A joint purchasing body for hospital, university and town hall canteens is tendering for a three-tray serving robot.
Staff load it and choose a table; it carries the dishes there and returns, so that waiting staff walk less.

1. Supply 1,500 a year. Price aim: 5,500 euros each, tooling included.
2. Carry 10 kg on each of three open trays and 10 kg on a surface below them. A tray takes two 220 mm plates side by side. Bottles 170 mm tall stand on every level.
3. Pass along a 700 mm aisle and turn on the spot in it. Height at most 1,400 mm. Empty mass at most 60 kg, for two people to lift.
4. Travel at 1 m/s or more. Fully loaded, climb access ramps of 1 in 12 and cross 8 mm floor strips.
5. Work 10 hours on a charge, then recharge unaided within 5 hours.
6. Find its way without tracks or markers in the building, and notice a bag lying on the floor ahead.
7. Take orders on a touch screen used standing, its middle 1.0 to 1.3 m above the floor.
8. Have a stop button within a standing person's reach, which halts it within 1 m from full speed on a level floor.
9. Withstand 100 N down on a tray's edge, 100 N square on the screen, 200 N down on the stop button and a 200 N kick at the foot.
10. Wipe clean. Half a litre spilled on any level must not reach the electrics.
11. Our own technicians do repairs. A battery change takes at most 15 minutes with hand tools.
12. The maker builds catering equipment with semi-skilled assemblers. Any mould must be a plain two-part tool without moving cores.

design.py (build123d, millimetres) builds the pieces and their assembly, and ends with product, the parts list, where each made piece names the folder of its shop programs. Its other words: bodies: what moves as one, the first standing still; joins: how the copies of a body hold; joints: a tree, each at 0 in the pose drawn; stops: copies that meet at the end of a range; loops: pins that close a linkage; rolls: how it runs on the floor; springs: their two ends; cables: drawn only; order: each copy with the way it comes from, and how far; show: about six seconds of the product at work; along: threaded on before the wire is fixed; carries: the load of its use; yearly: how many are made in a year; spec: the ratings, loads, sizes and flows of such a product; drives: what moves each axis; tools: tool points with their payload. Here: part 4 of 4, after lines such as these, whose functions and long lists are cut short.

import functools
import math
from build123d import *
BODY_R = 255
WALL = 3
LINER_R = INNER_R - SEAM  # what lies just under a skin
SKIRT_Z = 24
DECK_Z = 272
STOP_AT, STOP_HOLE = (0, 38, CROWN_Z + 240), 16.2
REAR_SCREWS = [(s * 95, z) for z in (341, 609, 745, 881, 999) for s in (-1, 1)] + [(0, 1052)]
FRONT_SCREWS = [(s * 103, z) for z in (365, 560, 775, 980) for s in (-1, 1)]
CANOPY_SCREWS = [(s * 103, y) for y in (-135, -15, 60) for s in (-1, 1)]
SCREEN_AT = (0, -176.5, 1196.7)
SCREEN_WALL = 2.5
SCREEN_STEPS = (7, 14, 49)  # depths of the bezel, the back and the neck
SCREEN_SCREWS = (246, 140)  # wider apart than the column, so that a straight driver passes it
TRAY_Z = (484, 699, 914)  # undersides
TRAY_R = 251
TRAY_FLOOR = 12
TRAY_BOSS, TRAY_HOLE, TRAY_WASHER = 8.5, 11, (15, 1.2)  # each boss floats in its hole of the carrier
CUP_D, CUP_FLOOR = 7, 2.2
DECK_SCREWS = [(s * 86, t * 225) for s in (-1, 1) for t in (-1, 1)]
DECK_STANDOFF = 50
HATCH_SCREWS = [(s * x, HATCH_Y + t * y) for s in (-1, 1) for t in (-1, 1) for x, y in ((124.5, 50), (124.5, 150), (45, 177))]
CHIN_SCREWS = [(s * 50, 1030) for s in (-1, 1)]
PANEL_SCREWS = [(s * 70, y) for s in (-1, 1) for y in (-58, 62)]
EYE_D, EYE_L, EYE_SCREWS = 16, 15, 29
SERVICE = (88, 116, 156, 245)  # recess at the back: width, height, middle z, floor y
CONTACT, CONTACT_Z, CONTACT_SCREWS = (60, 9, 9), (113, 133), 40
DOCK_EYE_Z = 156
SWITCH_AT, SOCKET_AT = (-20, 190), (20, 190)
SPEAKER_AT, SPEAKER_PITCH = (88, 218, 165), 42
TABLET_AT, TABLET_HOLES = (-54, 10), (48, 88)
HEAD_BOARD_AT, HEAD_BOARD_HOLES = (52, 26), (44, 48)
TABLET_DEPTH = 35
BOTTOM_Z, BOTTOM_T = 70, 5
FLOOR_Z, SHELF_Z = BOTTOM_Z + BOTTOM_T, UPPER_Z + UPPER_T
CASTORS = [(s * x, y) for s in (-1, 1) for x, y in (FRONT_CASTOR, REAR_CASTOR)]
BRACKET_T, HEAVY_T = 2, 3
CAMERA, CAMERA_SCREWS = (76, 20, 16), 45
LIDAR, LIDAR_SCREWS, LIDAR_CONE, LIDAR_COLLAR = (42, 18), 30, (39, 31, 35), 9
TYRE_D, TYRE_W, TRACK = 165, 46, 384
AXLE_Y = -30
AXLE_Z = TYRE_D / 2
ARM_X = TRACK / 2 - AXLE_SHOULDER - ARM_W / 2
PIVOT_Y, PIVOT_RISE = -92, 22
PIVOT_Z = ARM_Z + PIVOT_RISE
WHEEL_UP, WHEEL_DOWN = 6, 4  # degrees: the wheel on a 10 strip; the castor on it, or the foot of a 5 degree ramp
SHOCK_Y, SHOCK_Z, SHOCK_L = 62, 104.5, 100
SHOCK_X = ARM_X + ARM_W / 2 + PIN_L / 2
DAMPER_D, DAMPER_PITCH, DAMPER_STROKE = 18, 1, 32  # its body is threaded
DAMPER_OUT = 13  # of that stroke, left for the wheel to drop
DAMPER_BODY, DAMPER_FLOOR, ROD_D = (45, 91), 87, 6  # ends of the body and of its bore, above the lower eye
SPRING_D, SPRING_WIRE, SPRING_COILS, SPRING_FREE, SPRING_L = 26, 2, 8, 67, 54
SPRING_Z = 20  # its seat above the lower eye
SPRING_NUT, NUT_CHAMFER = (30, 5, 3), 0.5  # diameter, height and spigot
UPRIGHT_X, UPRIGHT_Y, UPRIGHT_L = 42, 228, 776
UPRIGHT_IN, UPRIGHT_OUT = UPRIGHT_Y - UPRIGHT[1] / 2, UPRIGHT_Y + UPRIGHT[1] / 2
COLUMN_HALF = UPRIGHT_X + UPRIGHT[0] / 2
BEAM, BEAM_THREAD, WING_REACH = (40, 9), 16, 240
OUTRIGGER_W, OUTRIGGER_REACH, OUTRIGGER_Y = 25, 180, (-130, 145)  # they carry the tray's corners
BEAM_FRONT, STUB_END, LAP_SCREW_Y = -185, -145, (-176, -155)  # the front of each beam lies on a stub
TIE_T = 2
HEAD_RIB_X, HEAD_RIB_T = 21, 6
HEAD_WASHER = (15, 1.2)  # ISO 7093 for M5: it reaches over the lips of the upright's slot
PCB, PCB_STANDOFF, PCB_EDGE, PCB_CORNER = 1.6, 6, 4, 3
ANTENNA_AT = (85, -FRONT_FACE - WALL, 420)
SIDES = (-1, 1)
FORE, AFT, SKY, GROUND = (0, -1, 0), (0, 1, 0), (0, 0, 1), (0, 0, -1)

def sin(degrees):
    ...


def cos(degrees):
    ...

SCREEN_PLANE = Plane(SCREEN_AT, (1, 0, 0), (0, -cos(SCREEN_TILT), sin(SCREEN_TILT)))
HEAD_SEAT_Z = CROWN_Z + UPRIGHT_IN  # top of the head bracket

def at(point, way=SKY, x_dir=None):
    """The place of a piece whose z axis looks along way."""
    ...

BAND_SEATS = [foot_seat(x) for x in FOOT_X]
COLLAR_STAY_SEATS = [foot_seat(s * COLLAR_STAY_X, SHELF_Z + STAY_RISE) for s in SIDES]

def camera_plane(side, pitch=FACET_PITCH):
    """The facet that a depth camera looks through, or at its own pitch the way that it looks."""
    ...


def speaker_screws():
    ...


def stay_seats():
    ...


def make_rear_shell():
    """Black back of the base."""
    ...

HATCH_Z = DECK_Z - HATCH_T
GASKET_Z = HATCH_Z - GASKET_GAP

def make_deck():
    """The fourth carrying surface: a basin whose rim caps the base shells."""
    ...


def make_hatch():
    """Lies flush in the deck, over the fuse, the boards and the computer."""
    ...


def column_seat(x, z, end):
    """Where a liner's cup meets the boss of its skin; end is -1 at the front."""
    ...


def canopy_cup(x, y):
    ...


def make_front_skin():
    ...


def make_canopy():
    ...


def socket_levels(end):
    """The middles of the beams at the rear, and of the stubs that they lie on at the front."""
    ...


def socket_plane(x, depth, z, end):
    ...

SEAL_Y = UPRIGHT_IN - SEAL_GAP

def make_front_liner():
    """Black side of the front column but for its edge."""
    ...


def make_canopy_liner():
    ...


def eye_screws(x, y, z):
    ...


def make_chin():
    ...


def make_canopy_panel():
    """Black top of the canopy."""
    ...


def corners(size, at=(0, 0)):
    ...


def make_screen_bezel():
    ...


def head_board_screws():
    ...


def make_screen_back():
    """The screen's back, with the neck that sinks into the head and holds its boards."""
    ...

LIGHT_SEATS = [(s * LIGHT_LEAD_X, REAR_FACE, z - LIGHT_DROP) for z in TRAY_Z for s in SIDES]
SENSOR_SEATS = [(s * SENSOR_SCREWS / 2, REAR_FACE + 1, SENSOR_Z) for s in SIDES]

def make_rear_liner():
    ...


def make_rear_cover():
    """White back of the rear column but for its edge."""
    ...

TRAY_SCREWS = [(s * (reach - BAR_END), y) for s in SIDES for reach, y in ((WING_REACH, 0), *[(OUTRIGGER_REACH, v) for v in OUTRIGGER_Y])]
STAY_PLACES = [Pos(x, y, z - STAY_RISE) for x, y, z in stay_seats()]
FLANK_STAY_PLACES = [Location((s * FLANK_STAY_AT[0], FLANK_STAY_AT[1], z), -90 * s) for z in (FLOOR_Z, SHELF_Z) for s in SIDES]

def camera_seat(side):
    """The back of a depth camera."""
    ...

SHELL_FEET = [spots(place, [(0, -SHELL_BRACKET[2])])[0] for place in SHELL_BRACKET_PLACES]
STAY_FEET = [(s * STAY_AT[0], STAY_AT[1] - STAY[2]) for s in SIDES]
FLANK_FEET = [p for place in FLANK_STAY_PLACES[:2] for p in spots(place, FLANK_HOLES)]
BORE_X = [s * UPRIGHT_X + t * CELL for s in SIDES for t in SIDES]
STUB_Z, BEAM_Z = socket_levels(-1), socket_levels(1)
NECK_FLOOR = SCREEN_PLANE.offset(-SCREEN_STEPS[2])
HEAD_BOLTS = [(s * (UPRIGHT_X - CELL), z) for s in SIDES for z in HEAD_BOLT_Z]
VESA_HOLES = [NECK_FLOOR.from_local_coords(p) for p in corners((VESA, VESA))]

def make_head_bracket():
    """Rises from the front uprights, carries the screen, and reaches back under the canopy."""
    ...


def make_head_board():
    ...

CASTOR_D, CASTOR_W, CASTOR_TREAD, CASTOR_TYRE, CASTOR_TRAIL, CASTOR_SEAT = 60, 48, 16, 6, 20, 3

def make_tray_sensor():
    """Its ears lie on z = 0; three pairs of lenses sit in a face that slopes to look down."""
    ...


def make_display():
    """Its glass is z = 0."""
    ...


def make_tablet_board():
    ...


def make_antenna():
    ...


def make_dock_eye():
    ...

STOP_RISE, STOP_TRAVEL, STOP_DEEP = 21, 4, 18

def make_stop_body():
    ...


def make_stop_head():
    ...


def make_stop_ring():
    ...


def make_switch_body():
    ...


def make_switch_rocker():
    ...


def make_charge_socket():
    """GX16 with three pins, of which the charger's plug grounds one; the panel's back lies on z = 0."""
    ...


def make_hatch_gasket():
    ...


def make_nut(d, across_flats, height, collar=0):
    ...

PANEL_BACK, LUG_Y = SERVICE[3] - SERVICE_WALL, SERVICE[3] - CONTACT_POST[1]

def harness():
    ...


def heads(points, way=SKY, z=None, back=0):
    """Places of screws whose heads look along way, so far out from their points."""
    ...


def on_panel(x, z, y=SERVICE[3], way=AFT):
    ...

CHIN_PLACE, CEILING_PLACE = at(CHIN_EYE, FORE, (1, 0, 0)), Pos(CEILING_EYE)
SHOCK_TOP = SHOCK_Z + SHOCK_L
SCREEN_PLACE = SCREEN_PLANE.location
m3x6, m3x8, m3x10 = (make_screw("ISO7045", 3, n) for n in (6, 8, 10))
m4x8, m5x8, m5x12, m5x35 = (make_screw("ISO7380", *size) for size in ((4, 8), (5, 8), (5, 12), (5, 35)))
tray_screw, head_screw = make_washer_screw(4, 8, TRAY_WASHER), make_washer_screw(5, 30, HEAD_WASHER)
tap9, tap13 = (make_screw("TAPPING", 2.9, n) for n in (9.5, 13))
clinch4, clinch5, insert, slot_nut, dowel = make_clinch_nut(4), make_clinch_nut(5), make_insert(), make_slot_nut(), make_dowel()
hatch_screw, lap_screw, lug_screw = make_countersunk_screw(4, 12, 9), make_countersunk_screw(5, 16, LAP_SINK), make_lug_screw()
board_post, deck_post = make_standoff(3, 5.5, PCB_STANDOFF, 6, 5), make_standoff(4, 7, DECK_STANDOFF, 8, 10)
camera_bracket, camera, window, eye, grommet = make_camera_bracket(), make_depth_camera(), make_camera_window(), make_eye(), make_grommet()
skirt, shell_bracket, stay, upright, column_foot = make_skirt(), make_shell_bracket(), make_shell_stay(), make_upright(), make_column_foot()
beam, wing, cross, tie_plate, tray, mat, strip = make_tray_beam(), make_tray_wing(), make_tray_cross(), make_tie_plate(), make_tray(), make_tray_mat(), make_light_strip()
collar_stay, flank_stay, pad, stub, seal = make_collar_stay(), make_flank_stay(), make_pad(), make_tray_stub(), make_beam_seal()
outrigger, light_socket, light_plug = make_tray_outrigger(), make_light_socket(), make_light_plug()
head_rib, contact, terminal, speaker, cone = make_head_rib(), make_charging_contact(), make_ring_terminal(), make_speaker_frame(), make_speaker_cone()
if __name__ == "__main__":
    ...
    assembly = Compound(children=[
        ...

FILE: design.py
        *[place * tap13 for place in heads(BAND_SEATS, AFT, back=BRACKET_T) + heads(COLLAR_STAY_SEATS, AFT, back=HEAVY_T - CUP_FLOOR)],  # Shell screw
        *[place * m5x8 for place in heads(SHELL_FEET, GROUND, BOTTOM_Z - BRACKET_T)],  # Shell bracket screw
        Pos() * make_rear_shell(),  # Rear shell-1
        *[place * stay for place in STAY_PLACES],  # Shell stay
        *[place * clinch4 for place in heads(stay_seats(), FORE, back=BRACKET_T)],  # Stay nut
        *[place * m5x8 for z in (FLOOR_Z, SHELF_Z) for place in heads(STAY_FEET, SKY, z + BRACKET_T)],  # Stay screw
        *[place * flank_stay for place in FLANK_STAY_PLACES],  # Flank stay
        *[place * m5x8 for z in (FLOOR_Z, SHELF_Z) for place in heads(FLANK_FEET, SKY, z + BRACKET_T)],  # Flank stay screw
        *[place * m4x8 for place in heads(stay_seats(), AFT, back=CUP_FLOOR)],  # Rear shell screw
        *[on_panel(s * SPEAKER_AT[0], SPEAKER_AT[2], SPEAKER_AT[1] - 0.8) * speaker for s in SIDES],  # Speaker frame
        *[on_panel(s * SPEAKER_AT[0], SPEAKER_AT[2], SPEAKER_AT[1] - 0.8) * cone for s in SIDES],  # Speaker cone
        *[place * tap9 for place in heads(speaker_screws(), FORE, back=0.8)],  # Speaker screw
        *[on_panel(0, z) * contact for z in CONTACT_Z],  # Charging contact
        *[at((0, LUG_Y, z), FORE, (1, 0, 0)) * terminal for z in CONTACT_Z],  # Ring terminal
        *[on_panel(0, z, LUG_Y - 0.8, FORE) * lug_screw for z in CONTACT_Z],  # Lug screw
        *[on_panel(s * CONTACT_SCREWS / 2, z, PANEL_BACK, FORE) * m3x8 for z in CONTACT_Z for s in SIDES],  # Contact screw
        on_panel(*SWITCH_AT) * make_switch_body(),  # Main switch body-1
        on_panel(*SWITCH_AT) * make_switch_rocker(),  # Main switch rocker-1
        on_panel(*SOCKET_AT, PANEL_BACK) * make_charge_socket(),  # Charging socket-1
        on_panel(*SOCKET_AT) * make_nut(16, 18, 2),  # Charging socket nut-1
        on_panel(0, DOCK_EYE_Z) * make_dock_eye(),  # Dock eye-1
        on_panel(0, DOCK_EYE_Z, PANEL_BACK, FORE) * make_nut(10, 16, 5),  # Dock eye nut-1
        Pos() * make_deck(),  # Deck-1
        *[Pos(*p, SHELF_Z) * deck_post for p in DECK_SCREWS],  # Deck standoff
        *[place * m4x8 for place in heads(DECK_SCREWS, SKY, SHELF_Z + DECK_STANDOFF + CUP_FLOOR)],  # Deck screw
        *[Pos(*p, HATCH_Z) * insert for p in HATCH_SCREWS],  # Hatch insert
        Pos(0, 0, GASKET_Z) * make_hatch_gasket(),  # Hatch gasket-1
        Pos(0, 0, HATCH_Z) * make_hatch(),  # Hatch-1
        *[Pos(*p, DECK_Z) * hatch_screw for p in HATCH_SCREWS],  # Hatch screw
        *[Pos(s * UPRIGHT_X, 0, z) * beam for z in BEAM_Z for s in SIDES],  # Tray beam
        *[Pos(s * UPRIGHT_X, 0, z) * stub for z in STUB_Z for s in SIDES],  # Tray stub
        *[Pos(s * UPRIGHT_X, y, z + BEAM[1]) * lap_screw for z in TRAY_Z for s in SIDES for y in LAP_SCREW_Y],  # Lap screw
        *[at((s * COLUMN_HALF, 0, z), SKY, (s, 0, 0)) * wing for z in BEAM_Z for s in SIDES],  # Tray wing
        *[at((s * COLUMN_HALF, y, z), SKY, (s, 0, 0)) * outrigger for z in BEAM_Z for s in SIDES for y in OUTRIGGER_Y],  # Tray outrigger
        *[Pos(0, y, z) * cross for z in BEAM_Z for y in (0, *OUTRIGGER_Y)],  # Tray cross
        *[Pos(0, 0, z) * tray for z in TRAY_Z],  # Tray
        *[place * insert for z in TRAY_Z for place in heads(TRAY_SCREWS, GROUND, z)],  # Tray insert
        *[place * tray_screw for z in TRAY_Z for place in heads(TRAY_SCREWS, GROUND, z)],  # Tray screw
        *[Pos(0, 0, z + TRAY_FLOOR) * mat for z in TRAY_Z],  # Tray mat
        *[Location((0, 0, z), turn) * strip for z in TRAY_Z for turn in (180, 0)],  # Tray light
        *[at(seat, FORE, (1, 0, 0)) * light_socket for seat in LIGHT_SEATS],  # Light socket
        *[at(seat, FORE, (1, 0, 0)) * light_plug for seat in LIGHT_SEATS],  # Light plug
        *[at((0, end * UPRIGHT_OUT, z), (0, end, 0), (1, 0, 0)) * tie_plate for end in SIDES for z in socket_levels(end)],  # Tie plate
        *[at((x, end * (UPRIGHT_OUT + TIE_T), z), (0, end, 0)) * m5x35 for end in SIDES for z in socket_levels(end) for x in BORE_X],  # Beam screw
        *[at((0, end * (UPRIGHT_OUT + TIE_T), z), (0, end, 0)) * tap13 for end in SIDES for z in socket_levels(end)],  # Liner screw
        *[socket_plane(s * UPRIGHT_X, SEAL_Y, z, end).location * seal for end in SIDES for z in socket_levels(end) for s in SIDES],  # Beam seal
        Pos() * make_front_liner(),  # Front liner-1
        at(ANTENNA_AT, FORE, (1, 0, 0)) * make_antenna(),  # Antenna-1
        Pos() * make_front_skin(),  # Front skin-1
        *[place * tap13 for place in heads([column_seat(*p, -1) for p in FRONT_SCREWS], AFT, back=CUP_FLOOR)],  # Front skin screw
        Pos() * make_rear_liner(),  # Rear liner-1
        at((0, *SENSOR_SEATS[0][1:]), FORE, (1, 0, 0)) * make_tray_sensor(),  # Tray sensor-1
        *[place * tap9 for place in heads(SENSOR_SEATS, AFT, back=PCB)],  # Tray sensor screw
        Pos() * make_rear_cover(),  # Rear cover-1
        *[place * tap13 for place in heads([column_seat(*p, 1) for p in REAR_SCREWS], FORE, back=CUP_FLOOR)],  # Rear cover screw
        Pos() * make_head_bracket(),  # Head bracket-1
        *[Plane.YZ.offset(s * HEAD_RIB_X - HEAD_RIB_T / 2).location * head_rib for s in SIDES],  # Head rib
        *[at((x, BRACKET_T - UPRIGHT_IN, z), AFT) * clinch5 for x, z in HEAD_BOLTS],  # Head bracket nut
        *[at((x, -UPRIGHT_OUT, z), FORE) * head_screw for x, z in HEAD_BOLTS],  # Head bracket screw
        Pos() * make_chin(),  # Chin-1
        *[at((x, BRACKET_T - UPRIGHT_IN, z), AFT) * tap13 for x, z in CHIN_SCREWS],  # Chin screw
        *[place * eye for place in (CHIN_PLACE, CEILING_PLACE)],  # Camera module
        *[place * at(p, GROUND) * tap9 for place in (CHIN_PLACE, CEILING_PLACE) for p in eye_screws(0, 0, -EYE_L - PCB)],  # Camera module screw
        Pos() * make_canopy_panel(),  # Canopy panel-1
        *[place * tap13 for place in heads(PANEL_SCREWS, GROUND, HEAD_SEAT_Z - BRACKET_T)],  # Canopy panel screw
        Pos(STOP_AT) * make_stop_body(),  # Stop button body-1
        Pos(STOP_AT) * make_stop_head(),  # Stop button head-1
        Pos(STOP_AT) * Pos(0, 0, -WALL) * make_stop_ring(),  # Stop button ring-1
        Pos() * make_canopy(),  # Canopy-1
        Pos() * make_canopy_liner(),  # Canopy liner-1
        *[place * tap13 for place in heads([canopy_cup(*p) for p in CANOPY_SCREWS], GROUND, back=CUP_FLOOR)],  # Canopy screw
        SCREEN_PLACE * make_screen_back(),  # Screen back-1
        *[at(p, -NECK_FLOOR.z_dir) * insert for p in VESA_HOLES],  # Screen insert
        *[place * m4x8 for place in heads(VESA_HOLES, -NECK_FLOOR.z_dir, back=BRACKET_T)],  # Screen screw
        SCREEN_PLACE * Pos(*TABLET_AT, -TABLET_DEPTH) * make_tablet_board(),  # Interface computer-1
        SCREEN_PLACE * Pos(*HEAD_BOARD_AT, -TABLET_DEPTH) * make_head_board(),  # Head board-1
        *[SCREEN_PLACE * place * tap9 for place in heads(head_board_screws(), SKY, back=PCB)],  # Head board screw
        SCREEN_PLACE * make_screen_bezel(),  # Screen bezel-1
        SCREEN_PLACE * Pos(0, 0, -SCREEN_WALL) * make_display(),  # Display-1
        *[SCREEN_PLACE * place * tap9 for place in heads(corners(SCREEN_SCREWS), GROUND, -SCREEN_STEPS[1])],  # Bezel screw
    ])


# ---------------------------------------------------------------- The product
def made(name, material, finish, **more):
    return {name: {"folder": name.lower().replace(" ", "_"), "material": material, "finish": finish, **more}}


def bought(name, sold_as, material, finish, grams, *threads):
    return {name: {"bought": sold_as, "material": material, "finish": finish, "grams": grams, **({"threads": list(threads)} if threads else {})}}


def thread(male, d, pitch, start, end, x=0, y=0):
    return {"male": male, "d": d, "pitch": pitch, "from": [x, y, start], "to": [x, y, end]}


def named(name, *numbers):
    return [f"{name}-{k}" for k in numbers]


def run(name, count, group=0):
    """So many copies in a row: the first such row, or a later one."""
    return named(name, *range(group * count + 1, (group + 1) * count + 1))


def put(copies, way=None, travel=30):
    step = {"put": [copies] if isinstance(copies, str) else copies}
    return step | ({"from": [round(v, 4) for v in way], "travel": travel} if way else {})


def group(name, way, travel, *steps):
    return [{"group": name, "steps": list(steps)}, put(f"@{name}", way, travel)]


HUB = "hub servo wheel 6.5 inch, 24 V 160 W, 8 N m, 1400-line encoder, spring-applied brake 4 N m, 24 V 20 W, two 6904-2RS bearings"
DAMPER = f"oil damper {SHOCK_L} between eyes, stroke {DAMPER_STROKE}, body M18 x 1, with a bump rubber of 70 Shore A"
CASTOR = "ball-race swivel castor with two 60 wheels, soft TPU tread, on an M10 stem, 70 high, 50 kg"
SHELL_CONNECTOR = "keyed latching connector, 14 poles, 9 A a pole, with a flange"
LIGHT_CONNECTOR = "keyed latching connector, 2 poles, 3 A, snap-in panel socket"
SPEAKER = "square-frame speaker 52 mm, 4 ohm 5 W"
STOP = "low emergency stop button 16 mm, 30 mm head, twist release, 2 NC"
SWITCH = "round rocker switch, hole 20, on-off, 6 A 250 V"
SOCKET = "charging socket GX16, three pins, 7 A"
STEEL, STRONG_STEEL, SHEET, ALLOY, ALLOY_SHEET = "mild steel S235", "structural steel S355", "steel DC01", "aluminium 6061-T6", "aluminium 5052-H32"
# No liquid thread locker is used anywhere, as it cracks ABS. Machine screws and castor stems come with a dry nylon patch; the lug screws have spring washers instead.
# Screws whose heads bear on a moulding are run in to 0.35 N m (M4; the skirt's to 0.3) and 0.15 N m (M3), 15 MPa under the head; those that seat on metal or on an insert's face to 1 N m (M4).
STANDARD = {
    "ISO4026 M3x6": ("Spring nut screw",),
    "ISO7045 M3x6": ("Depth camera screw", "Board screw"),
    "ISO7045 M3x8": ("Contact screw", "Lidar screw"),
    "ISO7380 M4x8": ("Driver screw", "Computer screw", "Skirt screw", "Rear shell screw", "Deck screw", "Screen screw", "Lidar bracket screw", "Shell socket screw"),
    "ISO10642 M4x12": ("Hatch screw",),
    "ISO10642 M5x16": ("Lap screw",),
    "ISO7380 M5x8": ("Battery box screw", "Camera bracket screw", "Column foot screw", "Gusset screw", "Shell bracket screw", "Stay screw", "Collar stay screw", "Flank stay screw"),
    "ISO7380 M5x12": ("Shock bracket screw", "Pivot bracket screw"),
    "ISO4762 M5x20": ("Upright screw",),
    "ISO7380 M5x35": ("Beam screw",),
    "ISO4762 M6x20": ("Clamp screw", "Castor block screw"),
    "ISO2338 4x10": ("Pivot dowel", "Clamp dowel"),
    "TAPPING 2.9x9.5": ("Tray sensor screw", "Speaker screw", "Camera module screw", "Head board screw", "Bezel screw"),
    "TAPPING 2.9x13": ("Collar screw", "Shell screw", "Liner screw", "Front skin screw", "Rear cover screw", "Chin screw", "Canopy panel screw", "Canopy screw"),
    "ISO7040 M5": ("Damper pin nut",),
    "ISO7040 M8": ("Pivot nut",),
    "ISO4032 M10": ("Castor nut",),
    "ISO4035 M10x0.75": ("Dock eye nut",),
    "CLINCH M4": ("Stay nut",),
    "CLINCH M5": ("Shock bracket nut", "Head bracket nut", "Pivot bracket nut", "Battery box nut"),
    "INSERT M4x8": ("Screen insert", "Hatch insert", "Tray insert"),
}
PIECES = [
    *[made(name, "PC-ABS", "white plastic") for name in ("Collar", "Front skin", "Canopy", "Rear cover")],
    *[made(name, "ABS", "black plastic") for name in ("Skirt", "Fascia", "Rear shell", "Deck", "Front liner", "Canopy liner", "Rear liner", "Chin", "Canopy panel", "Screen back", "Screen bezel", "Tray")],
    made("Tray mat", "silicone", "black rubber"),
    made("Beam seal", "foam", "black rubber"),
    made("Camera window", "acrylic", "#101820 plastic"),
    *[made(name, STEEL, "black paint") for name in ("Bottom plate", "Swing arm", "Pivot tube", "Lidar bracket")],
    made("Head rib", STRONG_STEEL, "black paint"),
    *[made(name, SHEET, "black paint") for name in ("Battery box", "Battery lid", "Head bracket")],
    *[made(name, STEEL, "zinc steel") for name in ("Pivot bracket", "Shock bracket", "Column foot", "Collar stay")],
    *[made(name, SHEET, "zinc steel") for name in ("Camera bracket", "Shell bracket", "Shell stay", "Flank stay", "Tie plate")],
    made("Post", "free-cutting steel 11SMnPb30", "zinc steel"),
    made("Upper plate", ALLOY_SHEET, "aluminium"),
    made("Hatch", ALLOY_SHEET, "black paint"),
    *[made(name, ALLOY, "black paint") for name in ("Tray beam", "Tray wing", "Tray outrigger", "Tray cross", "Tray stub")],
    *[made(name, ALLOY, "aluminium") for name in ("Axle clamp", "Castor block")],
    made("Spring nut", ALLOY, "aluminium", threads=[thread(False, DAMPER_D, DAMPER_PITCH, -SPRING_NUT[2], SPRING_NUT[1])]),
    made("Upright", "aluminium 6063-T6", "aluminium"),
    made("Spring", "spring steel", "steel"),
    made("Charging contact", "brass C360", "nickel"),
    *[made(name, "FR4", "green plastic") for name in ("Power board", "Main board", "Head board")],
    bought("Hub shaft", HUB, "steel", "steel", 189),
    bought("Hub grommet", HUB, "rubber", "black rubber", 0.5),
    bought("Hub stator", HUB, "electrical steel", "blackened steel", 960),
    bought("Hub winding", HUB, "copper", "copper", 480),
    bought("Hub encoder", HUB, "FR4", "green plastic", 15),
    bought("Hub brake", HUB, "steel with a copper coil", "blackened steel", 270),
    bought("Hub brake disc", HUB, "friction lining", "dark grey plastic", 15),
    bought("Hub code disc", HUB, "stainless steel", "steel", 15),
    bought("Hub bearing inner ring", HUB, "bearing steel", "steel", 12),
    bought("Hub bearing outer ring", HUB, "bearing steel", "steel", 25),

    bought("Hub drum", HUB, "aluminium with a steel back ring", "black paint", 760),
    bought("Hub magnets", HUB, "neodymium", "nickel", 218),
    bought("Hub cover", HUB, "aluminium", "black paint", 140),
    bought("Hub cover screw", HUB, "steel", "zinc steel", 1),
    bought("Hub tyre", HUB, "polyurethane", "black rubber", 310),
    bought("Damper body", DAMPER, "aluminium", "black paint", 45, thread(True, DAMPER_D, DAMPER_PITCH, *DAMPER_BODY)),
    bought("Damper rod", DAMPER, "steel", "chrome", 43),
    bought("Damper bump rubber", DAMPER, "rubber", "black rubber", 1.2),
    bought("Pivot screw", "shoulder screw 10 x 50, M8, ISO 7379, 12.9", "alloy steel 12.9", "blackened steel", 45, thread(True, 8, 1.25, -2.8, -13)),
    bought("Damper pin", "shoulder screw 6 x 10, M5, ISO 7379, 12.9", "alloy steel 12.9", "blackened steel", 6, thread(True, 5, 0.8, -2.4, -9.5)),
    bought("Pivot bush", "flanged plain bush 10 x 12 x 10, flange 18, plastic", "filled pa6 with solid lubricant", "dark grey plastic", 0.7),
    bought("Buffer", "rubber buffer 15 x 6, stud M4 x 6", "rubber", "black rubber", 3.5, thread(True, 4, 0.7, 0, -6)),
    bought("Nose buffer", "rubber buffer 15 x 10, stud M4 x 6", "rubber", "black rubber", 4.5, thread(True, 4, 0.7, 0, -6)),
    bought("Post screw", "flanged button head screw M8 x 16, ISO 7380-2, 10.9", "alloy steel 10.9", "zinc steel", 12, thread(True, 8, 1.25, 0, -16)),
    bought("Lug screw", "pan head screw M4 x 8 with captive spring washer", "steel", "zinc steel", 1.7, thread(True, 4, 0.7, 0, -7)),
    bought("Tray screw", "button head screw M4 x 8 with captive washer 15 and nylon patch", "steel", "blackened steel", 2.8, thread(True, 4, 0.7, 0, TRAY_WASHER[1] - 8)),
    bought("Head bracket screw", "button head screw M5 x 30 with captive washer 15 and nylon patch", "steel", "blackened steel", 6.7, thread(True, 5, 0.8, 0, HEAD_WASHER[1] - 30)),
    bought("Castor stem", CASTOR, "zinc steel", "zinc steel", 25, thread(True, 10, 1.5, 0, 15)),
    bought("Castor hood", CASTOR, "pa6", "black plastic", 40),
    bought("Castor wheel", CASTOR, "pa6", "black plastic", 28),
    bought("Castor tyre", CASTOR, "TPU", "black rubber", 18),
    bought("Battery", "LiFePO4 battery pack 25.6 V 25 Ah, 40 A, with protection board, thermistor and fuel gauge on CAN", "cells in a plastic case", "blue plastic", 6000),
    bought("Servo driver", "dual hub servo driver 24 V, 2 x 15 A, 30 A peak, CAN, with a 24 V stop input and two brake outputs that hold at half voltage", "aluminium", "black paint", 450),
    bought("Navigation computer", "fanless Linux computer 12 V 12 W", "aluminium", "dark grey paint", 520),
    bought("Interface computer", "Android board 5 V 5 W, 2 GB, 16 GB", "FR4", "green plastic", 60),
    bought("Display", "10.1 inch touch display 1280 x 800, active area 217 x 136, 5 V 3 W", "glass", "white", 380),
    bought("Lidar", "lidar 270 degrees, 25 m, 905 nm, 12 V 2 W, with Ethernet and supply leads", "plastic", "dark grey plastic", 120, *[thread(False, 3, 0.5, 0, -8, *p) for p in corners((LIDAR_SCREWS, LIDAR_SCREWS))]),
    bought("Depth camera", "stereo depth camera 87 x 58 degrees, USB, 5 V 2 W", "aluminium", "black paint", 55, *[thread(False, 3, 0.5, 0, 6, s * CAMERA_SCREWS / 2) for s in SIDES]),
    bought("Camera module", "USB camera module 120 degrees, 5 V 1 W", "plastic", "dark grey plastic", 9),
    bought("Tray sensor", "infrared tray sensor bar, three ranging eyes of 45 degrees, 5 V", "plastic", "#101820 plastic", 14),
    bought("Dock eye", "infrared dock receiver M10, 5 V", "plastic", "#101820 plastic", 4, thread(True, 10, 0.75, 0, -14)),
    bought("Tray light", "side-view LED strip 300 long, red, 12 V 1.5 W, adhesive back", "silicone", "#8a1a1a plastic", 8),
    bought("Antenna", "adhesive Wi-Fi antenna 2.4 GHz", "FR4", "black plastic", 2),
    bought("Speaker frame", SPEAKER, "zinc steel", "zinc steel", 104),
    bought("Speaker cone", SPEAKER, "paper", "black paper", 1.4),
    bought("Stop button body", STOP, "pa6", "yellow plastic", 9, thread(True, 16, 1, -0.5, -9)),
    bought("Stop button head", STOP, "pa6", "red plastic", 6),
    bought("Stop button ring", STOP, "pa6", "grey plastic", 1.5, thread(False, 16, 1, 0, -4)),
    bought("Main switch body", SWITCH, "pa6", "black plastic", 4),
    bought("Main switch rocker", SWITCH, "pc", "black plastic", 1.6),
    bought("Charging socket", SOCKET, "zinc alloy, nickel plated", "nickel", 12, thread(True, 16, 1, 0, 11.5)),
    bought("Charging socket nut", SOCKET, "brass, nickel plated", "nickel", 1.4, thread(False, 16, 1, 0, 2)),
    bought("Ring terminal", "insulated cable lug for M4, 2.5 mm2", "tinned copper", "tin", 1),
    bought("Shell socket", SHELL_CONNECTOR, "pa6", "black plastic", 18),
    bought("Shell plug", SHELL_CONNECTOR, "pa6", "black plastic", 14),
    bought("Light socket", LIGHT_CONNECTOR, "pa6", "black plastic", 1.2),
    bought("Light plug", LIGHT_CONNECTOR, "pa6", "black plastic", 0.7),
    bought("Grommet", "oblong rubber grommet 70 x 22, 6 mm panel", "rubber", "black rubber", 5),
    bought("Lidar grommet", "round rubber grommet, hole 22, bore 18, 3 mm panel", "rubber", "black rubber", 1.1),
    bought("Battery pad", "self-adhesive EPDM foam tape 20 x 3, 100 long", "foam", "black rubber", 0.9),
    bought("Hatch gasket", "self-adhesive closed-cell EPDM foam tape 5 x 4, 1120 long", "foam", "black rubber", 3.3),
    bought("Slot nut", "T-slot nut for profile, slot 5, M5, steel", "mild steel", "zinc steel", 2.2, thread(False, 5, 0.8, 0.8, -3.7)),
    bought("Board standoff", "brass board spacer M3, 6 high, with stud", "brass", "brass", 1.4, thread(True, 3, 0.5, 0, -6), thread(False, 3, 0.5, PCB_STANDOFF, 1)),
    bought("Deck standoff", "brass spacer M4, 50 high, with stud", "brass", "brass", 18, thread(True, 4, 0.7, 0, -8), thread(False, 4, 0.7, DECK_STANDOFF, DECK_STANDOFF - 10)),
    *[{name: {"bought": size}} for size, names in STANDARD.items() for name in names],
]
HANDS = (("right", -1, 0), ("left", 1, 1))  # name, side, and row of copies
CASTOR_NAMES = [f"{end} {hand} castor" for hand in ("right", "left") for end in ("front", "rear")]


def each(k, *names):
    return [f"{name}-{k + 1}" for name in names]


def hub_stator(k):
    return each(k, "Hub shaft", "Hub grommet", "Hub stator", "Hub winding", "Hub encoder", "Hub brake") + run("Hub bearing inner ring", 2, k)


def hub_rotor(k):
    return each(k, "Hub drum", "Hub magnets", "Hub code disc", "Hub brake disc", "Hub cover", "Hub tyre") + run("Hub bearing outer ring", 2, k) + run("Hub cover screw", 6, k)


def hinge(name, on, point, axis, **more):
    return {"name": name, "type": "hinge", "on": on, "moves": name, "at": list(point), "axis": list(axis), **more}


BODIES, JOINTS = {"frame": []}, []
for hand, s, k in HANDS:
    BODIES |= {
        f"{hand} arm": [*each(k, "Swing arm", "Pivot tube", "Axle clamp", "Castor block"), *run("Pivot bush", 2, k), *run("Clamp dowel", 2, k), *run("Clamp screw", 4, k), *run("Castor block screw", 4, k),
                        *each(2 * k, "Damper pin", "Damper pin nut"), *each(2 * k, "Castor stem"), *hub_stator(k)],
        f"{hand} wheel": hub_rotor(k),
        f"{hand} damper": each(k, "Damper body", "Spring", "Spring nut", "Spring nut screw"),
        f"{hand} damper rod": each(k, "Damper rod", "Damper bump rubber"),
    }
    JOINTS += [
        hinge(f"{hand} arm", "frame", (s * ARM_X, PIVOT_Y, PIVOT_Z), (1, 0, 0), range=[-WHEEL_DOWN, WHEEL_UP]),
        hinge(f"{hand} wheel", f"{hand} arm", (s * TRACK / 2, AXLE_Y, AXLE_Z), (1, 0, 0)),
        hinge(f"{hand} damper", "frame", (s * SHOCK_X, SHOCK_Y, SHOCK_TOP), (1, 0, 0)),
        {"name": f"{hand} damper rod", "type": "slide", "on": f"{hand} damper", "moves": f"{hand} damper rod", "at": [s * SHOCK_X, SHOCK_Y, SHOCK_Z], "axis": [0, 0, 1],
         "range": [-DAMPER_OUT, DAMPER_STROKE - DAMPER_OUT]},
    ]
for k, (name, (x, y)) in enumerate(zip(CASTOR_NAMES, CASTORS)):
    BODIES |= {name: each(k, "Castor hood"), **{f"{name} wheel {n + 1}": each(2 * k + n, "Castor wheel", "Castor tyre") for n in (0, 1)}}
    carrier = "frame" if k % 2 else f"{HANDS[k // 2][0]} arm"
    JOINTS += [hinge(name, carrier, (x, y, BOTTOM_Z), SKY), *[hinge(f"{name} wheel {n}", name, (x, y - CASTOR_TRAIL, CASTOR_D / 2), (1, 0, 0)) for n in (1, 2)]]
BODIES |= {"stop button": ["Stop button head-1"], "main switch": ["Main switch rocker-1"]}
JOINTS += [
    {"name": "stop button", "type": "slide", "on": "frame", "moves": "stop button", "at": list(STOP_AT), "axis": list(GROUND), "range": [0, STOP_TRAVEL], "holds_by": ["Stop button body-1", "Stop button head-1"]},
    hinge("main switch", "frame", (SWITCH_AT[0], SERVICE[3], SWITCH_AT[1]), (1, 0, 0), range=[0, 20], holds_by=["Main switch body-1", "Main switch rocker-1"]),
]
JOINS = [
    *[[f"Pivot tube-{k}", f"Swing arm-{k}", "weld"] for k in (1, 2)],
    *[[f"Pivot bush-{k + 1}", f"Pivot tube-{k // 2 + 1}", "press"] for k in range(4)],
    *[[f"Shock bracket nut-{k + 1}", f"Shock bracket-{k // 2 + 1}", "press"] for k in range(4)],
    *[[f"Pivot bracket nut-{k + 1}", f"Pivot bracket-{k // 4 + 1}", "press"] for k in range(8)],
    *[[f"Clamp dowel-{k + 1}", f"Axle clamp-{k // 2 + 1}", "press"] for k in range(4)],
    *[[pin, "Bottom plate-1", "press"] for pin in run("Pivot dowel", 4)],
    *[[nut, "Battery box-1", "press"] for nut in run("Battery box nut", 2)],
    *[[f"Stay nut-{k}", f"Shell stay-{k}", "press"] for k in range(1, 5)],
    *[[nut, "Head bracket-1", "press"] for nut in run("Head bracket nut", 4)],
    *[[stiffener, "Head bracket-1", "weld"] for stiffener in run("Head rib", 2)],
    *[[nut, "Screen back-1", "press"] for nut in run("Screen insert", 4)],  # knurled and melted in
    *[[nut, "Deck-1", "press"] for nut in run("Hatch insert", 12)],  # knurled and melted in
    ["Hatch gasket-1", "Deck-1", "glue"],
    *[[ring, liner, "glue"] for k, liner in enumerate(("Front liner-1", "Rear liner-1")) for ring in run("Beam seal", 6, k)],
    *[[pad, "Battery box-1", "glue"] for pad in run("Battery pad", 3)],
    ["Battery pad-4", "Battery lid-1", "glue"],
    *[[f"Tray beam-{k + 1}", bar, "weld"] for k in range(6) for bar in (f"Tray wing-{k + 1}", *run("Tray outrigger", 2, k), *run("Tray cross", 3, k // 2))],  # dressed flush on top
    *[[nut, f"Tray-{k + 1}", "press"] for k in range(3) for nut in run("Tray insert", 6, k)],  # knurled and melted in
    *[[f"Light socket-{k}", other, "snap"] for k in range(1, 7) for other in ("Rear liner-1", f"Light plug-{k}")],
    *[[f"Tray light-{k + 1}", f"Tray-{k // 2 + 1}", "glue"] for k in range(6)],
    *[[f"Tray mat-{k}", f"Tray-{k}", "rests"] for k in (1, 2, 3)],
    *[[pane, "Fascia-1", "glue"] for pane in run("Camera window", 2)],
    *[[liner, "Upper plate-1", "snap"] for liner in run("Grommet", 3)],  # the rubber is folded and buttoned in
    ["Lidar grommet-1", "Lidar bracket-1", "snap"],  # the rubber is folded and buttoned in
    ["Display-1", "Screen bezel-1", "glue"],
    ["Antenna-1", "Front liner-1", "glue"],
    ["Main switch body-1", "Rear shell-1", "snap"],
    ["Shell plug-1", "Shell socket-1", "snap"],
]


def drive_unit(hand, s, k):
    """Built on the bench, set on its dowels and screwed on from below."""
    out, inward = (s, 0, 0), (-s, 0, 0)
    return [
        *group(f"{hand} drive", SKY, 180,
               put(each(k, "Swing arm")), put(each(k, "Pivot tube"), out, 50), put(each(2 * k, "Pivot bush"), inward), put(each(2 * k + 1, "Pivot bush"), out),
               *group(f"{hand} fork", GROUND, 60, put(each(k, "Pivot bracket")), put(run("Pivot bracket nut", 4, k), SKY)),
               put(each(k, "Pivot screw"), out, 75), put(each(k, "Pivot nut"), inward, 15), put(each(k, "Castor block"), GROUND), put(run("Castor block screw", 4, k), SKY, 60),
               put(hub_stator(k) + hub_rotor(k), GROUND, 130),
               *group(f"{hand} clamp", GROUND, 30, put(each(k, "Axle clamp")), put(run("Clamp dowel", 2, k), SKY)), put(run("Clamp screw", 4, k), SKY, 60)),
        put(run("Pivot bracket screw", 4, k), GROUND),
    ]


def shock_unit(hand, s, k):
    """Hangs plumb from the upper plate until its lower eye is pinned."""
    out, inward = (s, 0, 0), (-s, 0, 0)
    return group(f"{hand} shock", GROUND, 40,
                 put(each(k, "Damper rod", "Damper body", "Damper bump rubber")), put(each(k, "Spring"), SKY, 100), put(each(k, "Spring nut"), SKY), put(each(k, "Spring nut screw"), AFT),
                 *group(f"{hand} shock bracket", inward, 40, put(each(k, "Shock bracket")), put(run("Shock bracket nut", 2, k), GROUND)),
                 put(each(2 * k + 1, "Damper pin"), out), put(each(2 * k + 1, "Damper pin nut"), inward))


def camera_unit(hand, s, k):
    """The camera stands over the screws of its bracket, so it follows them."""
    look = camera_seat(s).z_dir
    return [put(each(k, "Camera bracket"), SKY), put(run("Camera bracket screw", 2, k), SKY, 60), put(each(k, "Depth camera"), look), put(run("Depth camera screw", 2, k), -look, 12)]


def stay_units(level):
    return [step for k in (2 * level, 2 * level + 1) for step in group(f"stay {k + 1}", SKY, 30, put(each(k, "Shell stay")), put(each(k, "Stay nut"), FORE))]


def tray_level(k):
    """The stubs, then the carrier from the side on to them and back into the rear liner, then the tray and its two plugs."""
    def bolted(row, way):
        return [put(each(row, "Tie plate"), way), put(run("Beam screw", 4, row) + each(row, "Liner screw"), way, 40)]

    return [
        put(run("Tray stub", 2, k), AFT), *bolted(k, FORE),
        {"group": f"carrier {k + 1}", "steps": [put(each(2 * k, "Tray beam")), put(run("Tray cross", 3, k), SKY), put(each(2 * k + 1, "Tray beam"), SKY), put(run("Tray wing", 2, k) + run("Tray outrigger", 4, k), SKY)]},
        {"put": [f"@carrier {k + 1}"], "path": [[0, -8, 0], [0, 0, 10], [520, 0, 0]]},
        *bolted(k + 3, AFT), put(run("Lap screw", 4, k), SKY),
        *group(f"tray {k + 1}", SKY, 40, put(each(k, "Tray")), put(run("Tray insert", 6, k) + run("Tray light", 2, k), GROUND)), put(run("Tray screw", 6, k), GROUND),
        put(run("Light plug", 2, k), FORE, 12),
    ]


FACE = SCREEN_PLANE.z_dir
# Swing arms, tray carriers and the head bracket are welded and coated before anything is fitted to them, and cables are laid as each stage closes
ORDER = [
    put("Bottom plate-1"), put(run("Pivot dowel", 4) + run("Buffer", 2) + run("Nose buffer", 2) + run("Post", 6), SKY), put(run("Post screw", 6), GROUND, 17),
    *[step for hand in HANDS for step in camera_unit(*hand)],
    *group("battery hood", SKY, 160,
           put("Battery box-1"), put(run("Battery box nut", 2), FORE), put("Battery pad-1", (1, 0, 0)), put("Battery pad-2", (-1, 0, 0)), put("Battery pad-3", GROUND)),
    put(run("Battery box screw", 4), SKY, 150),
    *[step for hand in HANDS for step in drive_unit(*hand)],
    put(run("Castor stem", 4) + run("Castor hood", 4) + run("Castor wheel", 8) + run("Castor tyre", 8), GROUND), put(run("Castor nut", 2), SKY),
    *stay_units(0), put(run("Flank stay", 2), SKY), put(run("Stay screw", 2) + run("Flank stay screw", 4), SKY),
    *group("upper deck", SKY, 200,
           put("Upper plate-1"), put(run("Grommet", 3), SKY), put(["Servo driver-1", "Shell socket-1"], GROUND), put(run("Driver screw", 4) + run("Shell socket screw", 2), GROUND, 40),
           put(run("Upright", 4), SKY), put(run("Upright screw", 8), GROUND), put(run("Slot nut", 8), SKY, UPRIGHT_L), put(run("Column foot", 2), SKY, UPRIGHT_L),
           put(run("Column foot screw", 8), SKY), *[put(named("Gusset screw", *range(k + 1, 9, 2)), (s, 0, 0)) for _, s, k in HANDS],
           *stay_units(1), put(run("Flank stay", 2, 1), SKY), put(run("Stay screw", 2, 1) + run("Flank stay screw", 4, 1) + run("Deck standoff", 4) + run("Board standoff", 8), SKY),
           *[step for hand in HANDS for step in shock_unit(*hand)], put(run("Shock bracket screw", 4), SKY)),
    put(run("Post screw", 6, 1), SKY),
    *[step for _, s, k in HANDS for step in (put(each(2 * k, "Damper pin"), (s, 0, 0)), {"put": each(2 * k, "Damper pin nut"), "path": [[-12 * s, 0, 0], [0, 0, 30], [-16 * s, 0, 0], [0, 220, 0]]})],
    put(["Navigation computer-1", "Power board-1", "Main board-1"], SKY), put(run("Board screw", 8) + run("Computer screw", 4), SKY),
    *group("deck", SKY, UPRIGHT_L + 10, put("Deck-1"), put(run("Hatch insert", 12) + ["Hatch gasket-1"], SKY)), put(run("Deck screw", 4), SKY),
    put(run("Skirt", 2), GROUND, 75), put(run("Skirt screw", 12), GROUND, 60),
    {"group": "lidar", "steps": [put("Lidar bracket-1"), put("Lidar grommet-1", AFT), put("Lidar-1", GROUND), put(run("Lidar screw", 4), SKY)]},
    {"put": ["@lidar"], "path": [[0, 0, -5], [0, -100, 0]]},
    put(run("Lidar bracket screw", 2), GROUND, 170),
    *group("apron", FORE, 280,
           put("Fascia-1"), *[put(each(k, "Camera window"), -camera_plane(s).z_dir) for _, s, k in HANDS], put("Collar-1", FORE, 260),
           put(run("Collar screw", 4), AFT), put(run("Shell bracket", 3) + run("Collar stay", 2), AFT), put(run("Shell screw", 5), AFT)),
    put(run("Shell bracket screw", 3), GROUND), put(run("Collar stay screw", 2), SKY, 60),
    {"group": "front liner", "steps": [put("Front liner-1"), put(run("Beam seal", 6) + ["Antenna-1"], FORE)]},
    {"put": ["@front liner"], "path": [[0, 60, 0], [0, 0, UPRIGHT_L]]},
    {"group": "rear liner", "steps": [put("Rear liner-1"), put(run("Beam seal", 6, 1) + ["Tray sensor-1"], AFT), put(run("Tray sensor screw", 2), AFT)]},
    {"put": ["@rear liner"], "path": [[0, -60, 0], [0, 0, UPRIGHT_L]]},
    put(run("Light socket", 6), AFT), put("Hatch-1", SKY), put(run("Hatch screw", 12), SKY),  # the sockets come on the rear column's two looms
    *[step for k in range(3) for step in tray_level(k)],
    *group("head", SKY, 150,
           put("Head bracket-1"), put(run("Head bracket nut", 4), AFT), put(run("Head rib", 2), -FACE),
           *group("chin", FORE, 40, put("Chin-1"), put("Camera module-1", AFT), put(run("Camera module screw", 2), AFT)), put(run("Chin screw", 2), AFT),
           *group("canopy panel", SKY, 60,
                  put("Canopy panel-1"), put("Camera module-2", GROUND), put(run("Camera module screw", 2, 1), GROUND),
                  put(["Stop button body-1", "Stop button head-1"], SKY), put("Stop button ring-1", GROUND)),
           put(run("Canopy panel screw", 4), GROUND)),
    put(run("Head bracket screw", 4), FORE),
    put("Front skin-1", FORE, 120), put(run("Front skin screw", 8), AFT, 40),
    put("Canopy-1", SKY, 120),
    # the open tub takes its four leads through the neck; they and the display's are plugged from the front, and the bezel closes it
    *group("screen", FACE, 70,
           put("Screen back-1"), put(run("Screen insert", 4), -FACE), put(["Interface computer-1", "Head board-1"], FACE, 40), put(run("Head board screw", 8), FACE, 40)),
    put(run("Screen screw", 4), -FACE),
    *group("display", FACE, 30, put("Screen bezel-1"), put("Display-1", -FACE)), put(run("Bezel screw", 4), -FACE, 15),
    {"put": ["Canopy liner-1"], "path": [[0, 60, -12], [0, 0, -60], [400, 0, 0]]}, put(run("Canopy screw", 6), GROUND, 50),
    put("Rear cover-1", AFT, 90), put(run("Rear cover screw", 11), FORE, 45),
    put("Battery-1", AFT, 360), *group("battery lid", AFT, 150, put("Battery lid-1"), put("Battery pad-4", FORE)), put(named("Battery box screw", 5, 6), AFT, 150),
    put("Shell plug-1", GROUND, 20),  # on its leads, while the shell stands back
    *group("back", AFT, 280,
           put("Rear shell-1"), put(run("Speaker frame", 2) + run("Speaker cone", 2) + ["Charging socket-1"], FORE), put(run("Speaker screw", 8), FORE, 45),
           put(run("Charging contact", 2) + ["Main switch body-1", "Main switch rocker-1", "Charging socket nut-1", "Dock eye-1"], AFT),
           put(run("Ring terminal", 2) + ["Dock eye nut-1"], FORE), put(run("Contact screw", 4) + run("Lug screw", 2), FORE)),
    put(run("Rear shell screw", 4), AFT),
    put(run("Tray mat", 3), SKY),
]
PAYLOAD = 10  # kg on each level
SWIVELS = dict.fromkeys(CASTOR_NAMES, 180)

product = {
    "name": "Three-tray restaurant serving robot",
    "yearly": 1500,
    "pieces": {name: entry for piece in PIECES for name, entry in piece.items()},
    "bodies": BODIES,
    "joins": JOINS,
    "joints": JOINTS,
    "stops": [{"joint": f"{hand} arm", "at": swing, "between": each(k, *pair)} for hand, _, k in HANDS
              for swing, *pair in ((-WHEEL_DOWN, "Swing arm", "Buffer"), (WHEEL_UP, "Swing arm", "Nose buffer"), (WHEEL_UP, "Damper body", "Damper bump rubber"))],
    "loops": [{"between": [f"{hand} damper rod", f"{hand} arm"], "at": [s * SHOCK_X, SHOCK_Y, SHOCK_Z], "axis": [1, 0, 0]} for hand, s, _ in HANDS],
    "springs": [{"copy": f"Spring-{k + 1}", "from": [f"{hand} damper rod", [s * SHOCK_X, SHOCK_Y, SHOCK_Z + SPRING_Z]], "to": [f"{hand} damper", [s * SHOCK_X, SHOCK_Y, SHOCK_Z + SPRING_Z + SPRING_L]]} for hand, s, k in HANDS],
    "drives": [{"joint": f"{hand} wheel", "by": each(k, "Hub stator", "Hub magnets"), "rated": 8, "peak": 15, "speed": 1200, "brake": True} for hand, _, k in HANDS],
    "rolls": {"along": list(FORE),
              "wheels": [[f"{hand} wheel", f"Hub tyre-{k + 1}"] for hand, _, k in HANDS] + [[f"{name} wheel {n}", f"Castor tyre-{2 * k + n}"] for k, name in enumerate(CASTOR_NAMES) for n in (1, 2)]},
    "tools": [{"on": f"Tray-{k + 1}", "at": [0, 0, z + TRAY_FLOOR], "payload_kg": PAYLOAD} for k, z in enumerate(TRAY_Z)] + [{"on": "Hatch-1", "at": [0, 0, DECK_Z], "payload_kg": PAYLOAD}],
    "carries": [{"on": [level], "newtons": 10 * PAYLOAD} for level in (*run("Tray", 3), "Hatch-1")],
    # Rails: 25.6 V from the battery (40 A) through the power board's 30 A fuse; the drive rail, 24 A peak, is precharged and then follows the relay.
    #   The main switch feeds both converters: 12 V 3 A (computer with cameras, main board with lidar and tray lights: 2.7 A) and 12 V 3 A (head); 5 V and 3.3 V are made on the boards.
    #   Charging, 29.2 V 7 A: dock contacts or socket, through a pair of diodes each and a 10 A fuse, to the battery. Both inlets are sensed; a plug in the socket also locks the drives out.
    # Hub wheels, 18 A peak: channels of the servo driver; one 6.5 cable each holds phases, Hall sensors, encoder and brake. The brakes are held off only while the robot drives.
    # Servo driver: 4 mm2 pair and the yellow run line from the power board; CAN from the main board, which goes on to the battery's fuel gauge.
    #   It is set to 1 m/s at most, to start at 0.5 m/s2 and to stop at 0.7 m/s2; where its gyro finds a slope, the main board allows 0.5 m/s and sets the stop to 0.3 m/s2.
    # Stop button: yellow cable to the power board; one contact tells the main board. The other opens the run line: the driver starts its stop ramp at once, whatever the computers do,
    #   and the relay drops after 2 s. With no supply the wheels' brakes hold the robot; the driver does not short the phases.
    # Rear shell: main switch, charging socket, dock contacts, dock eye and speakers share one connector.
    # Lidar: 12 V 0.2 A by the red lead from its own fused outlet on the main board; its data by the blue Ethernet lead to the navigation computer.
    # Depth cameras, ceiling camera, antenna, main board and interface computer: ports of the navigation computer.
    # Tray lights: one loom a side from the main board to three sockets in the rear liner; each strip has its own plug.
    # Tray sensor, dock eye: main board. Chin camera and the display's signals: interface computer.
    # Interface computer, display and speakers: 5 V and amplifier of the head board.
    "cables": harness(),
    "order": ORDER,
    "show": [
        {"light": True, "seconds": 0.5},
        {"move": SWIVELS, "seconds": 1},
        {"move": {"roll": 1200}, "seconds": 3.5},
        {"move": {"stop button": STOP_TRAVEL}, "seconds": 0.5},
    ],
    "spec": {"size": [2 * BODY_R, None, STOP_AT[2] + STOP_RISE], "grams": 52000, "volts": 25.6, "watts": 60, "run_hours": 10,
             "loads": [{"on": "Canopy panel-1", "newtons": 200, "way": list(GROUND), "at": list(STOP_AT)},
                       {"on": "Screen bezel-1", "newtons": 100, "way": [round(v, 4) for v in -FACE], "at": list(SCREEN_AT)},
                       {"on": "Tray-3", "newtons": 10 * PAYLOAD, "way": list(GROUND), "at": [WING_REACH, 0, TRAY_Z[2] + TRAY_FLOOR]},
                       *[{"on": "Tray-1", "newtons": 10 * PAYLOAD, "way": list(GROUND), "at": [175, y, TRAY_Z[0] + TRAY_FLOOR]} for y in (-150, 155)],
                       {"on": "Tray-2", "newtons": 50, "way": list(SKY), "at": [TRAY_R, 0, TRAY_Z[1] + TRAY_FLOOR]},
                       *[{"on": "Skirt-1", "newtons": 200, "way": [round(-sin(a), 4), round(cos(a), 4), 0], "at": [round(LINER_R * sin(a)), round(-LINER_R * cos(a)), SKIRT_Z + 20]} for a in (0, 30)]]},
}
